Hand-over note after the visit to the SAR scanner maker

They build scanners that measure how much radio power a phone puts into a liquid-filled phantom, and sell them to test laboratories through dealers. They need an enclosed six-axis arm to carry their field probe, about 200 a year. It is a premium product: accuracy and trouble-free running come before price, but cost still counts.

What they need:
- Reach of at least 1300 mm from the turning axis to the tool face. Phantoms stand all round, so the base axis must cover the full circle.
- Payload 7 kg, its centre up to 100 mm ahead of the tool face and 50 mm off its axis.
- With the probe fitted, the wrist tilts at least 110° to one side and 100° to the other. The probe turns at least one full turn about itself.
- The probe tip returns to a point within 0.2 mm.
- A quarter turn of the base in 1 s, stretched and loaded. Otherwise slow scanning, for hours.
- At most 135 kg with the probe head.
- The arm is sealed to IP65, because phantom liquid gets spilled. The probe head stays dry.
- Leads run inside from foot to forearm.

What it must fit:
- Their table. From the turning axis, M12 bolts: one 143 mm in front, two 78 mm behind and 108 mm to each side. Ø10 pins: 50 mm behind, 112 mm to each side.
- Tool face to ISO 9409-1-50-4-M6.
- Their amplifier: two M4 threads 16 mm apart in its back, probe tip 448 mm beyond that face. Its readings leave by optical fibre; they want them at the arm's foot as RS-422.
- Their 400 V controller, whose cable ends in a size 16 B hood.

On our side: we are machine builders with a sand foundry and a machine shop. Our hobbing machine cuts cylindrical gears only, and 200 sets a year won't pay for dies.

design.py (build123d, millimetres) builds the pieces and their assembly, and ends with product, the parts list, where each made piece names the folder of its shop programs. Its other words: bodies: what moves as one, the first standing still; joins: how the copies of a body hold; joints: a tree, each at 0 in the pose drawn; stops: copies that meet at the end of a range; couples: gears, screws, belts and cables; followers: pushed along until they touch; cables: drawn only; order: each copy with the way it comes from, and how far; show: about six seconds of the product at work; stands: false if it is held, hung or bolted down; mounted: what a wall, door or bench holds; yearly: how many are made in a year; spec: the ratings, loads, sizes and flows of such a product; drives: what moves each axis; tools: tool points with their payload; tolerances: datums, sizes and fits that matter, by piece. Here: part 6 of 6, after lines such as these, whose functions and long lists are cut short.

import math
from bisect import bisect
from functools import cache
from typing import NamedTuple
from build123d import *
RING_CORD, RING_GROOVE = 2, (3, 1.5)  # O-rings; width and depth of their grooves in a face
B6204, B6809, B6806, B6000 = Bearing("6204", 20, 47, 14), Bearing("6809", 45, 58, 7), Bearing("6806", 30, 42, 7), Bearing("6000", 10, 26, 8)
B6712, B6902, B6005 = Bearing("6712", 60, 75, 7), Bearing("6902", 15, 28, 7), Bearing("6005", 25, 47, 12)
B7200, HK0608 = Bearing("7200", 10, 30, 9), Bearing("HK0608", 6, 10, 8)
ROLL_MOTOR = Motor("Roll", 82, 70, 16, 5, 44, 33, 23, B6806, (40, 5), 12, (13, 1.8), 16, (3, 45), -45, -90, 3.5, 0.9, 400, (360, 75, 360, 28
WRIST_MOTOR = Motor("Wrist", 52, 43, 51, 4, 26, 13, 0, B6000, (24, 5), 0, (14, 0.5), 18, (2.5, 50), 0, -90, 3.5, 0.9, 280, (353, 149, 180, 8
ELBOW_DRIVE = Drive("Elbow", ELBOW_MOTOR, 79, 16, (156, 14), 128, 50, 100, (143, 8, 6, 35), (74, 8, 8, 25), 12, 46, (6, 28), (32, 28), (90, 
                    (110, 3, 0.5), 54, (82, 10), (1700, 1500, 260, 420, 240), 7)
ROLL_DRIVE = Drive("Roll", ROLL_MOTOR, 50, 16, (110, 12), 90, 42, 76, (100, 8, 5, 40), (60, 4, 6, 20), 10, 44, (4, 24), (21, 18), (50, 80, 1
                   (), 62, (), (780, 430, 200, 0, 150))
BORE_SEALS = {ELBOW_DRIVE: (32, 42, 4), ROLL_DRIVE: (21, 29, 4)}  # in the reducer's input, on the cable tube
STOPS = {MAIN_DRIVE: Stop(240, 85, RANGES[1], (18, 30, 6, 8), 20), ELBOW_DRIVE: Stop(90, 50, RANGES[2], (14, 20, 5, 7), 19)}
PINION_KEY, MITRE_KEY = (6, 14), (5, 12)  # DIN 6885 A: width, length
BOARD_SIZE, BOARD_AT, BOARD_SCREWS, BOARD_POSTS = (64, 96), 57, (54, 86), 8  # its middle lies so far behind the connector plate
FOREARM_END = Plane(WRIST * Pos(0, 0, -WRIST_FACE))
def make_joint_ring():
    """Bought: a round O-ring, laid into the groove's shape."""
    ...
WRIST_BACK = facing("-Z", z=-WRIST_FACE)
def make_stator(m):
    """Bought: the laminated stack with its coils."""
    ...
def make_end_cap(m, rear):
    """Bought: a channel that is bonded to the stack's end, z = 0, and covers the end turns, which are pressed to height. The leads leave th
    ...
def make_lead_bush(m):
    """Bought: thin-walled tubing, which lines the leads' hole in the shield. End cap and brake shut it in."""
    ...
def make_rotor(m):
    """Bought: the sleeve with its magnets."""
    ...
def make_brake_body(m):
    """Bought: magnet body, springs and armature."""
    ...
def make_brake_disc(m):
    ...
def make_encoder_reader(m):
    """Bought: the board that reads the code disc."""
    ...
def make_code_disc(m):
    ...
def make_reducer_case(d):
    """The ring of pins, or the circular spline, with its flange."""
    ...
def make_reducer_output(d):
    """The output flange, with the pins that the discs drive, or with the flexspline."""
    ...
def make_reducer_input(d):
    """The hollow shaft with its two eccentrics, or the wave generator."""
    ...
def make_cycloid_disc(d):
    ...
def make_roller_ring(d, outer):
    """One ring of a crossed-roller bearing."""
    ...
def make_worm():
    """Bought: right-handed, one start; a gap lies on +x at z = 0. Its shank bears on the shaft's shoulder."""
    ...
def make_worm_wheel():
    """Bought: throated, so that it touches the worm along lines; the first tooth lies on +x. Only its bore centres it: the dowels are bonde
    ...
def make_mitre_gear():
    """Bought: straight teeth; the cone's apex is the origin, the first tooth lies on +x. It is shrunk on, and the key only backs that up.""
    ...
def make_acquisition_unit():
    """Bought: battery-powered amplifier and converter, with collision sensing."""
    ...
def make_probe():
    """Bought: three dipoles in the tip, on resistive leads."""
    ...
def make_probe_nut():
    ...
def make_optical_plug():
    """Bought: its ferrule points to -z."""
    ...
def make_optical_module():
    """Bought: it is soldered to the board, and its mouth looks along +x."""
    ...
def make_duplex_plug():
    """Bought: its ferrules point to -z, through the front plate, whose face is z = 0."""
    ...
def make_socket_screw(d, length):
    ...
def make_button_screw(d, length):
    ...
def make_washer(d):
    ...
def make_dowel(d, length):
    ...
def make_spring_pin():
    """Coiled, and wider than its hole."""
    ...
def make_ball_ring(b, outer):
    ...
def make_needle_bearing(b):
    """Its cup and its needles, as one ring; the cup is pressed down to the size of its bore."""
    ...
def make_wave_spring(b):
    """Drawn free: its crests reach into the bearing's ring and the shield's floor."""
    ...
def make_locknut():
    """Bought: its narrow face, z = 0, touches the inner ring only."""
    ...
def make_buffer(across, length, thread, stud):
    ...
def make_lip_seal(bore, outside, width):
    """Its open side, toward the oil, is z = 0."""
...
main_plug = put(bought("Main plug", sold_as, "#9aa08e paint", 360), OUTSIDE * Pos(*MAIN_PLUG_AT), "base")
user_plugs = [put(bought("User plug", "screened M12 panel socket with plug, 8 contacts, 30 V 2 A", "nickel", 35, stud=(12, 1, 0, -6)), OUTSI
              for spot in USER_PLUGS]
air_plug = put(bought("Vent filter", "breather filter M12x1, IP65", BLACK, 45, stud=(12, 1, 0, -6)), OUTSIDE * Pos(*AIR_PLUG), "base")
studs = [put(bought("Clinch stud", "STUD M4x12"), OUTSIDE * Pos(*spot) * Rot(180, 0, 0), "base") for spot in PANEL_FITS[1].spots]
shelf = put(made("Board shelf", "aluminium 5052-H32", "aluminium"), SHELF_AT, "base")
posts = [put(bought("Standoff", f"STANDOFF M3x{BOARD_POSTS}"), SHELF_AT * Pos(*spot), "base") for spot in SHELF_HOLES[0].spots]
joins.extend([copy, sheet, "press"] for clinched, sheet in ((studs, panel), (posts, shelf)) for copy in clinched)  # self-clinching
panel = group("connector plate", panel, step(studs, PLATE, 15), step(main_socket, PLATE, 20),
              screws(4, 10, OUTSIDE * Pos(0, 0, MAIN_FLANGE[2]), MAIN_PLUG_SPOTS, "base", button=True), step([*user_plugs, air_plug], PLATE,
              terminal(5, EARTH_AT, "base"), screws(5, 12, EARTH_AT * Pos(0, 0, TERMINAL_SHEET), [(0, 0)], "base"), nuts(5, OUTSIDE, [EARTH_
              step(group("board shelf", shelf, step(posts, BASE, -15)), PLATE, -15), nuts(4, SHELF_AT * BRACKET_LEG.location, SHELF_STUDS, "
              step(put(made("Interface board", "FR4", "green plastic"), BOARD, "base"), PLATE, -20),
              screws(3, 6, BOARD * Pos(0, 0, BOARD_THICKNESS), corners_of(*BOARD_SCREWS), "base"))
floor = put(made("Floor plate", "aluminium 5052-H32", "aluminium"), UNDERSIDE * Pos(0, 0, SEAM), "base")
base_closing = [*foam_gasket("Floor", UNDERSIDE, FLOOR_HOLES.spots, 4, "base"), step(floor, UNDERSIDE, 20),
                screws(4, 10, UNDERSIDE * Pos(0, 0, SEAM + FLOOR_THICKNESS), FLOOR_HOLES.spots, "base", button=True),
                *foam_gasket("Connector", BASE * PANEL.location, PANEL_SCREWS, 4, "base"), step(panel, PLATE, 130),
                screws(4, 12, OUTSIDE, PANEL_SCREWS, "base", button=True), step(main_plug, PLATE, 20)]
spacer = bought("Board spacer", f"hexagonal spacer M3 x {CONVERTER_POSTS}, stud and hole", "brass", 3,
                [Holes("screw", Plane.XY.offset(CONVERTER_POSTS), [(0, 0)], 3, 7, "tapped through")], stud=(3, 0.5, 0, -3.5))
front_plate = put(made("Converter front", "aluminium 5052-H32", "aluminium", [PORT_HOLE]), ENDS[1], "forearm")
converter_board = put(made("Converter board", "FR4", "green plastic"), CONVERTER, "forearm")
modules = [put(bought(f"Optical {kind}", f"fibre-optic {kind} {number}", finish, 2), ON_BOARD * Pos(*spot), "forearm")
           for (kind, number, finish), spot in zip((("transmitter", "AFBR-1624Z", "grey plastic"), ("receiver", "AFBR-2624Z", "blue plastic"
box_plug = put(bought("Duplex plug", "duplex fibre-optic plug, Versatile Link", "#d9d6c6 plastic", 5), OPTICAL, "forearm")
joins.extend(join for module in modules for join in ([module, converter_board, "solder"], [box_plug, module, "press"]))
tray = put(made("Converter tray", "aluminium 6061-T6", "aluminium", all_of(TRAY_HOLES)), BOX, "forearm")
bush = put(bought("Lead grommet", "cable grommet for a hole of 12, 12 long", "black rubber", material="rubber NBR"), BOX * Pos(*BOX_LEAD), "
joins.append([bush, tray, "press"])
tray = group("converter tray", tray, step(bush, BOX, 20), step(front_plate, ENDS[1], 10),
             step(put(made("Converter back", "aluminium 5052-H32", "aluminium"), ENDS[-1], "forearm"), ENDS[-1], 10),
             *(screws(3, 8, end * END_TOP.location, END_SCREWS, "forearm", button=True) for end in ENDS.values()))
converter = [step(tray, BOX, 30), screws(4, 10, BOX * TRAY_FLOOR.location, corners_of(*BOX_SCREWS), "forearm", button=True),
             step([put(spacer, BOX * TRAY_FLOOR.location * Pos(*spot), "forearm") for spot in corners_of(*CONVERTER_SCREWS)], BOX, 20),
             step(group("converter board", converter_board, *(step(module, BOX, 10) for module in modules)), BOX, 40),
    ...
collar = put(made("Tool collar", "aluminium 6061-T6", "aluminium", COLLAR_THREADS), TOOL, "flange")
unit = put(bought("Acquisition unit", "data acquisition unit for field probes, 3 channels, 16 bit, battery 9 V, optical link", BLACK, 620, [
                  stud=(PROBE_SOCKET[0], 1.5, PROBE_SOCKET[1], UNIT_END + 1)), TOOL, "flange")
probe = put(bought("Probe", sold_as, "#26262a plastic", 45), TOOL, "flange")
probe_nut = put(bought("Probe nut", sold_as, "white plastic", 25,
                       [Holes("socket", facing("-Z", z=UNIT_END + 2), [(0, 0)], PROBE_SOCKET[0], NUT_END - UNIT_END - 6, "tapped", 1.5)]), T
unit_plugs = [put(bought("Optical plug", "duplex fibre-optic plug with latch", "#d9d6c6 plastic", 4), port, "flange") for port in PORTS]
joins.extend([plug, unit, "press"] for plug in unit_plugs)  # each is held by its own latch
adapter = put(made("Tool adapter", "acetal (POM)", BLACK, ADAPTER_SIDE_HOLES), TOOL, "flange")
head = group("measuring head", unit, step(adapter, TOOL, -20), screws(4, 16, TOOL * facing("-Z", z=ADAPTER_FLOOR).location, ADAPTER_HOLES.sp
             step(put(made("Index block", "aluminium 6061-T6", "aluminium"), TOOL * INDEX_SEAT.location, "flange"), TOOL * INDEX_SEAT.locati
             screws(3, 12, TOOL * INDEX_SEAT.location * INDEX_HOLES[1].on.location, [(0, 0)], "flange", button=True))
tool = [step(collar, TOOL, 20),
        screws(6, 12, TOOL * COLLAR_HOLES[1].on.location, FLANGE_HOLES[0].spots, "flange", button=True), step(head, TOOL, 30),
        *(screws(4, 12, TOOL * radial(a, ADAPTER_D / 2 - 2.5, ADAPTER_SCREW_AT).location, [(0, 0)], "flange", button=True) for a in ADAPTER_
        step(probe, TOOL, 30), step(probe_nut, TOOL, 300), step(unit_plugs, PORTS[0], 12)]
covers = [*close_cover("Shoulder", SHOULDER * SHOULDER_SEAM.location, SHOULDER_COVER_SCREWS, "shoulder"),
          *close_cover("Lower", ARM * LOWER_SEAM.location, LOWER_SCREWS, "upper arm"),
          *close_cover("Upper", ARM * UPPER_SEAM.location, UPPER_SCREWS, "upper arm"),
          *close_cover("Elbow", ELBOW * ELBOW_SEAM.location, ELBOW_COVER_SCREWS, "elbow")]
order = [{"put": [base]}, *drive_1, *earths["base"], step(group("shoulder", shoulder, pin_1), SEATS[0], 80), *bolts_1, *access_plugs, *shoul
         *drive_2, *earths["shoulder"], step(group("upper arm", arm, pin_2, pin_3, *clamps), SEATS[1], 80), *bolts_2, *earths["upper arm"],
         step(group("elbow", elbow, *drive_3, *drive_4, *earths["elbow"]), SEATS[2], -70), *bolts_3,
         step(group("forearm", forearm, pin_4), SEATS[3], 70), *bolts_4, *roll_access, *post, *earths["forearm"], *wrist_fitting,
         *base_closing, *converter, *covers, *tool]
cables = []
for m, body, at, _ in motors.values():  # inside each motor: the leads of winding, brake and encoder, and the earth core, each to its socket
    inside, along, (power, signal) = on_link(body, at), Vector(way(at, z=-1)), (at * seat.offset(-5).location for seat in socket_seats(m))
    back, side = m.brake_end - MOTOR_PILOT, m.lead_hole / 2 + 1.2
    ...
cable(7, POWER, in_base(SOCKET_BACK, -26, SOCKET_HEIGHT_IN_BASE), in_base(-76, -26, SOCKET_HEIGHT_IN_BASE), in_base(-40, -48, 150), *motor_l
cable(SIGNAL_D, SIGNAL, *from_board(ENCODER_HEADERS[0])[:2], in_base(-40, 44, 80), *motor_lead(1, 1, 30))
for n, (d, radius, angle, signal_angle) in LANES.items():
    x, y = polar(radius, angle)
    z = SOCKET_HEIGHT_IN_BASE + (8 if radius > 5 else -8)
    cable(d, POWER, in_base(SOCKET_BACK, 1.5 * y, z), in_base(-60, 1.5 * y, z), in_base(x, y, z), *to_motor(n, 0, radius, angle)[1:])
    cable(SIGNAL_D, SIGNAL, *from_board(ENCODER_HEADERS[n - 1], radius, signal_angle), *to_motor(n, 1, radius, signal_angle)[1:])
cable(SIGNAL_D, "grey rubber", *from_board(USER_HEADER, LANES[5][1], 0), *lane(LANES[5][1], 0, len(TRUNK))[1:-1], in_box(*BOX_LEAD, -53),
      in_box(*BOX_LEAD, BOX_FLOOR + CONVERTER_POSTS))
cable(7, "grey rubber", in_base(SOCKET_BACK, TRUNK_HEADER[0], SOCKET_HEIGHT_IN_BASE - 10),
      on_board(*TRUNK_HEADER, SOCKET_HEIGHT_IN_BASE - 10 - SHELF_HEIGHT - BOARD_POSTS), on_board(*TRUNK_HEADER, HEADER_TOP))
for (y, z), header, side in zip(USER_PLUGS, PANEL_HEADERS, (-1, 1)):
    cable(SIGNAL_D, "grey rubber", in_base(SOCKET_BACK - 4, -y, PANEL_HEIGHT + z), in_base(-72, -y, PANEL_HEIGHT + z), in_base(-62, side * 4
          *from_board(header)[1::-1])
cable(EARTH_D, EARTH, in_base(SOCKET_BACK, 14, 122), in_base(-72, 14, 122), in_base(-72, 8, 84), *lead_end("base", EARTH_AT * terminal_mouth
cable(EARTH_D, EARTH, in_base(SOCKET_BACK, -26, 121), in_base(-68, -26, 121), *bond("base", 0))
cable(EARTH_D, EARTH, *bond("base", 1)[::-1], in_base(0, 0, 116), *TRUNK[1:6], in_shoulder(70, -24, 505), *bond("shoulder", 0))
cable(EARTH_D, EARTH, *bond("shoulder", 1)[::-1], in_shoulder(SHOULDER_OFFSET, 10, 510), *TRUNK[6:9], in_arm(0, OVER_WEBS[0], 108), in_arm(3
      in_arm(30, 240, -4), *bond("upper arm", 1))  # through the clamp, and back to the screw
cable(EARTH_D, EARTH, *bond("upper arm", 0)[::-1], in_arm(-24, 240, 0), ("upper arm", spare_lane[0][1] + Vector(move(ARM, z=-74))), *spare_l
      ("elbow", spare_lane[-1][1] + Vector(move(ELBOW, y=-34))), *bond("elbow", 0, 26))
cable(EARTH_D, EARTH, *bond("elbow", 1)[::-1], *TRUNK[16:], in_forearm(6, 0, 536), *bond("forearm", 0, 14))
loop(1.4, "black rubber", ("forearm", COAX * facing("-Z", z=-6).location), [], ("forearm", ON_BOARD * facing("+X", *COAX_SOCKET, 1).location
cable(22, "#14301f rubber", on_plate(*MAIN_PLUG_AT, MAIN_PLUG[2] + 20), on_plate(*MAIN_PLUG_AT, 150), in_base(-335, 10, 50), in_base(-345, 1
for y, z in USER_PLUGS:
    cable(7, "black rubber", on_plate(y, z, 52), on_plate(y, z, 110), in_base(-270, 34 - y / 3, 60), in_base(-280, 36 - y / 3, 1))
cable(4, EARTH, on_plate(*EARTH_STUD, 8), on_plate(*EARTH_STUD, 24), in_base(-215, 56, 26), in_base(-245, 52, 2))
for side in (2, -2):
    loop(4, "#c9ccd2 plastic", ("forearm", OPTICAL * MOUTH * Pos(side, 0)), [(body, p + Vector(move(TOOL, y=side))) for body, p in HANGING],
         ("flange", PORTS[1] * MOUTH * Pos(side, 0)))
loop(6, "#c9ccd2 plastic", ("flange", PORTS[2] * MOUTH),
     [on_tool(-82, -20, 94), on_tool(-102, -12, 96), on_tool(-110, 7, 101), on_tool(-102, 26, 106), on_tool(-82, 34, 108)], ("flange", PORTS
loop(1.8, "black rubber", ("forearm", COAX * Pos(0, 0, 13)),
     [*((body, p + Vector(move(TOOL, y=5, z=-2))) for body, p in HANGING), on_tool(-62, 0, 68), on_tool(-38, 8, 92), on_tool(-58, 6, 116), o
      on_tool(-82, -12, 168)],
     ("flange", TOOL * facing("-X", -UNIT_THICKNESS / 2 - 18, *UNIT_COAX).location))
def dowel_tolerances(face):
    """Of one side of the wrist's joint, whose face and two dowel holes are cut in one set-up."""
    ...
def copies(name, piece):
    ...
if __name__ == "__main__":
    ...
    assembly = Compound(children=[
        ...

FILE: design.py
        *copies("Elbow reducer bore seal", make_lip_seal(*BORE_SEALS[ELBOW_DRIVE])),  # Elbow reducer bore seal
        *copies("Elbow reducer disc", make_cycloid_disc(ELBOW_DRIVE)),  # Elbow reducer disc
        *copies("Seal 100x120x8", make_lip_seal(100, 120, 8)),  # Seal 100x120x8
        *copies("Elbow tube bush", make_tube_bush(ELBOW_DRIVE)),  # Elbow tube bush
        *copies("Elbow lip seal", make_weather_seal(ELBOW_DRIVE)),  # Elbow lip seal
        *copies("Elbow buffer", make_buffer(*STOPS[ELBOW_DRIVE].buffer)),  # Elbow buffer
        *copies("Roll reducer case", make_reducer_case(ROLL_DRIVE)),  # Roll reducer case
        *copies("Roll reducer output", make_reducer_output(ROLL_DRIVE)),  # Roll reducer output
        *copies("Roll reducer input", make_reducer_input(ROLL_DRIVE)),  # Roll reducer input
        *copies("Roll reducer outer race", make_roller_ring(ROLL_DRIVE, outer=True)),  # Roll reducer outer race
        *copies("Roll reducer inner race", make_roller_ring(ROLL_DRIVE, outer=False)),  # Roll reducer inner race
        *copies("Roll motor stator", make_stator(ROLL_MOTOR)),  # Roll motor stator
        *copies("Roll motor front end cap", make_end_cap(ROLL_MOTOR, rear=False)),  # Roll motor front end cap
        *copies("Roll motor rear end cap", make_end_cap(ROLL_MOTOR, rear=True)),  # Roll motor rear end cap
        *copies("Roll motor lead bush", make_lead_bush(ROLL_MOTOR)),  # Roll motor lead bush
        *copies("Roll motor rotor", make_rotor(ROLL_MOTOR)),  # Roll motor rotor
        *copies("Bearing 6806 outer", make_ball_ring(B6806, outer=True)),  # Bearing 6806 outer
        *copies("Bearing 6806 inner", make_ball_ring(B6806, outer=False)),  # Bearing 6806 inner
        *copies("Wave spring 42", make_wave_spring(B6806)),  # Wave spring 42
        *copies("Roll motor brake", make_brake_body(ROLL_MOTOR)),  # Roll motor brake
        *copies("Roll motor brake disc", make_brake_disc(ROLL_MOTOR)),  # Roll motor brake disc
        *copies("Roll motor encoder", make_encoder_reader(ROLL_MOTOR)),  # Roll motor encoder
        *copies("Roll motor code disc", make_code_disc(ROLL_MOTOR)),  # Roll motor code disc
        *copies("Seal 30x40x5", make_lip_seal(30, 40, 5)),  # Seal 30x40x5
        *copies("Roll reducer bore seal", make_lip_seal(*BORE_SEALS[ROLL_DRIVE])),  # Roll reducer bore seal
        *copies("Seal 76x84x5", make_lip_seal(76, 84, 5)),  # Seal 76x84x5
        *copies("Roll tube bush", make_tube_bush(ROLL_DRIVE)),  # Roll tube bush
        *copies("Roll lip seal", make_weather_seal(ROLL_DRIVE)),  # Roll lip seal
        *copies("Harness post", make_harness_post()),  # Harness post
        *copies("Ring terminal M5", make_ring_terminal(5)),  # Ring terminal M5
        *copies("Screw plug M14", make_screw_plug(14)),  # Screw plug M14
        *copies("Bearing 6005 outer", make_ball_ring(B6005, outer=True)),  # Bearing 6005 outer
        *copies("Bearing 6005 inner", make_ball_ring(B6005, outer=False)),  # Bearing 6005 inner
        *copies("Mitre key", make_key(*MITRE_KEY)),  # Mitre key
        *copies("Mitre gear", make_mitre_gear()),  # Mitre gear
        *copies("Seal 35x47x7", make_lip_seal(35, 47, 7)),  # Seal 35x47x7
        *copies("Bearing 6902 outer", make_ball_ring(B6902, outer=True)),  # Bearing 6902 outer
        *copies("Bearing 6902 inner", make_ball_ring(B6902, outer=False)),  # Bearing 6902 inner
        *copies("Wrist motor stator", make_stator(WRIST_MOTOR)),  # Wrist motor stator
        *copies("Wrist motor front end cap", make_end_cap(WRIST_MOTOR, rear=False)),  # Wrist motor front end cap
        *copies("Wrist motor rear end cap", make_end_cap(WRIST_MOTOR, rear=True)),  # Wrist motor rear end cap
        *copies("Wrist motor lead bush", make_lead_bush(WRIST_MOTOR)),  # Wrist motor lead bush
        *copies("Wrist motor rotor", make_rotor(WRIST_MOTOR)),  # Wrist motor rotor
        *copies("Bearing 7200 outer", make_ball_ring(B7200, outer=True)),  # Bearing 7200 outer
        *copies("Bearing 7200 inner", make_ball_ring(B7200, outer=False)),  # Bearing 7200 inner
        *copies("Shim 30", make_shim(B7200)),  # Shim 30
        *copies("Locknut KM0", make_locknut()),  # Locknut KM0
        *copies("Bearing 6000 outer", make_ball_ring(B6000, outer=True)),  # Bearing 6000 outer
        *copies("Bearing 6000 inner", make_ball_ring(B6000, outer=False)),  # Bearing 6000 inner
        *copies("Wave spring 26", make_wave_spring(B6000)),  # Wave spring 26
        *copies("Wrist motor brake", make_brake_body(WRIST_MOTOR)),  # Wrist motor brake
        *copies("Wrist motor brake disc", make_brake_disc(WRIST_MOTOR)),  # Wrist motor brake disc
        *copies("Wrist motor encoder", make_encoder_reader(WRIST_MOTOR)),  # Wrist motor encoder
        *copies("Wrist motor code disc", make_code_disc(WRIST_MOTOR)),  # Wrist motor code disc
        *copies("Seal 15x24x5", make_lip_seal(15, 24, 5)),  # Seal 15x24x5
        *copies("O-ring 26", make_o_ring(26, RING_CORD)),  # O-ring 26
        *copies("Worm", make_worm()),  # Worm
        *copies("Spring pin", make_spring_pin()),  # Spring pin
        *copies("Needle bearing", make_needle_bearing(HK0608)),  # Needle bearing
        *copies("Worm wheel", make_worm_wheel()),  # Worm wheel
        *copies("O-ring 72", make_o_ring(72, RING_CORD)),  # O-ring 72
        *copies("Wrist joint O-ring", make_joint_ring()),  # Wrist joint O-ring
        *copies("Bearing 6712 outer", make_ball_ring(B6712, outer=True)),  # Bearing 6712 outer
        *copies("Bearing 6712 inner", make_ball_ring(B6712, outer=False)),  # Bearing 6712 inner
        *copies("Seal 60x70x4", make_lip_seal(60, 70, 4)),  # Seal 60x70x4
        *copies("Shim 75", make_shim(B6712)),  # Shim 75
        *copies("Shim 28", make_shim(B6902)),  # Shim 28
        *copies("Main socket", make_main_socket()),  # Main socket
        *copies("Main plug", make_main_plug()),  # Main plug
        *copies("User plug", make_round_plug(18, 52, 12)),  # User plug
        *copies("Vent filter", make_round_plug(42, 62, 12)),  # Vent filter
        *copies("Clinch stud", make_clinch_stud(4, 12)),  # Clinch stud
        *copies("Standoff", make_standoff(BOARD_POSTS)),  # Standoff
        *copies("Limiter M4", make_limiter(4)),  # Limiter M4
        *copies("Board spacer", make_board_spacer()),  # Board spacer
        *copies("Optical transmitter", make_optical_module()),  # Optical transmitter
        *copies("Optical receiver", make_optical_module()),  # Optical receiver
        *copies("Duplex plug", make_duplex_plug()),  # Duplex plug
        *copies("Lead grommet", make_lead_grommet()),  # Lead grommet
        *copies("Coaxial plug", make_round_plug(5.5, 13, 5)),  # Coaxial plug
        *copies("Acquisition unit", make_acquisition_unit()),  # Acquisition unit
        *copies("Probe", make_probe()),  # Probe
        *copies("Probe nut", make_probe_nut()),  # Probe nut
        *copies("Optical plug", make_optical_plug()),  # Optical plug
        *copies("Limiter M5", make_limiter(5)),  # Limiter M5
        *copies("Button screw M3x6", make_button_screw(3, 6)),  # Button screw M3x6
        *copies("Button screw M3x8", make_button_screw(3, 8)),  # Button screw M3x8
        *copies("Button screw M3x10", make_button_screw(3, 10)),  # Button screw M3x10
        *copies("Button screw M3x12", make_button_screw(3, 12)),  # Button screw M3x12
        *copies("Button screw M4x10", make_button_screw(4, 10)),  # Button screw M4x10
        *copies("Button screw M4x12", make_button_screw(4, 12)),  # Button screw M4x12
        *copies("Button screw M4x20", make_button_screw(4, 20)),  # Button screw M4x20
        *copies("Button screw M5x10", make_button_screw(5, 10)),  # Button screw M5x10
        *copies("Button screw M5x12", make_button_screw(5, 12)),  # Button screw M5x12
        *copies("Button screw M6x12", make_button_screw(6, 12)),  # Button screw M6x12
        *copies("Dowel 3x6", make_dowel(3, 6)),  # Dowel 3x6
        *copies("Dowel 4x8", make_dowel(4, 8)),  # Dowel 4x8
        *copies("Dowel 4x24", make_dowel(4, 24)),  # Dowel 4x24
        *copies("Dowel 5x10", make_dowel(5, 10)),  # Dowel 5x10
        *copies("Dowel 5x12", make_dowel(5, 12)),  # Dowel 5x12
        *copies("Dowel 6x12", make_dowel(6, 12)),  # Dowel 6x12
        *copies("Dowel 6x28", make_dowel(6, 28)),  # Dowel 6x28
        *copies("Dowel 8x16", make_dowel(8, 16)),  # Dowel 8x16
        *copies("Dowel 8x55", make_dowel(8, 55)),  # Dowel 8x55
        *copies("Nut M4", make_nut(4, 7, 3.2)),  # Nut M4
        *copies("Nut M5", make_nut(5, 8, 4.7)),  # Nut M5
        *copies("Screw M2x6", make_socket_screw(2, 6)),  # Screw M2x6
        *copies("Screw M2.5x50", make_socket_screw(2.5, 50)),  # Screw M2.5x50
        *copies("Screw M3x6", make_socket_screw(3, 6)),  # Screw M3x6
        *copies("Screw M3x16", make_socket_screw(3, 16)),  # Screw M3x16
        *copies("Screw M3x45", make_socket_screw(3, 45)),  # Screw M3x45
        *copies("Screw M3x50", make_socket_screw(3, 50)),  # Screw M3x50
        *copies("Screw M3x70", make_socket_screw(3, 70)),  # Screw M3x70
        *copies("Screw M4x16", make_socket_screw(4, 16)),  # Screw M4x16
        *copies("Screw M4x25", make_socket_screw(4, 25)),  # Screw M4x25
        *copies("Screw M4x60", make_socket_screw(4, 60)),  # Screw M4x60
        *copies("Screw M5x8", make_socket_screw(5, 8)),  # Screw M5x8
        *copies("Screw M5x12", make_socket_screw(5, 12)),  # Screw M5x12
        *copies("Screw M5x20", make_socket_screw(5, 20)),  # Screw M5x20
        *copies("Screw M5x25", make_socket_screw(5, 25)),  # Screw M5x25
        *copies("Screw M5x40", make_socket_screw(5, 40)),  # Screw M5x40
        *copies("Screw M6x8", make_socket_screw(6, 8)),  # Screw M6x8
        *copies("Screw M6x20", make_socket_screw(6, 20)),  # Screw M6x20
        *copies("Screw M6x35", make_socket_screw(6, 35)),  # Screw M6x35
        *copies("Screw M6x50", make_socket_screw(6, 50)),  # Screw M6x50
        *copies("Screw M8x25", make_socket_screw(8, 25)),  # Screw M8x25
        *copies("Screw M8x70", make_socket_screw(8, 70)),  # Screw M8x70
        *copies("Screw M8x85", make_socket_screw(8, 85)),  # Screw M8x85
        *copies("Screw M10x30", make_socket_screw(10, 30)),  # Screw M10x30
        *copies("Washer M6", make_washer(6)),  # Washer M6
        *copies("Washer M8", make_washer(8)),  # Washer M8
        *copies("Washer M10", make_washer(10)),  # Washer M10
    ])

product = {
    "name": "Six-axis arm for SAR scanning",
    "yearly": 200,
    "pieces": pieces,
    "bodies": bodies,
    "joins": joins,
    "joints": sorted(joints, key=lambda joint: ("axis", "input", "rotor", "wheel", "disc", "trailing").index(joint["name"].split()[0])),
    "stops": stops,
    "followers": followers,
    "couples": couples,
    "drives": drives,
    "tools": [{"on": flange, "at": point(TOOL), "payload_kg": 7}],
    "cables": cables,
    "order": groups + order,
    "tolerances": {"Forearm": dowel_tolerances(FOREARM_END), "Wrist housing": dowel_tolerances(WRIST_BACK)},
    "stands": False,
    "mounted": [base],  # by three M12 bolts, which belong to the scanner's table
    "show": [
        {"move": {"axis 1": 30}, "seconds": 1},
        {"move": {"axis 2": 13, "axis 3": -2, "axis 5": 11}, "seconds": 1},
        {"move": {"axis 1": 18, "axis 2": 22, "axis 3": -15, "axis 5": 7, "axis 6": -135}, "seconds": 1},
        {"move": {"axis 4": 25, "axis 6": 140}, "seconds": 1.5},
        {"move": {"axis 1": 0, "axis 2": 0, "axis 3": 0, "axis 4": 0, "axis 5": 0, "axis 6": 0}, "seconds": 1.5}],
    "spec": {"grams": 121000,
             "ip": 65},  # of the arm alone: converter and probe head are for dry rooms
}
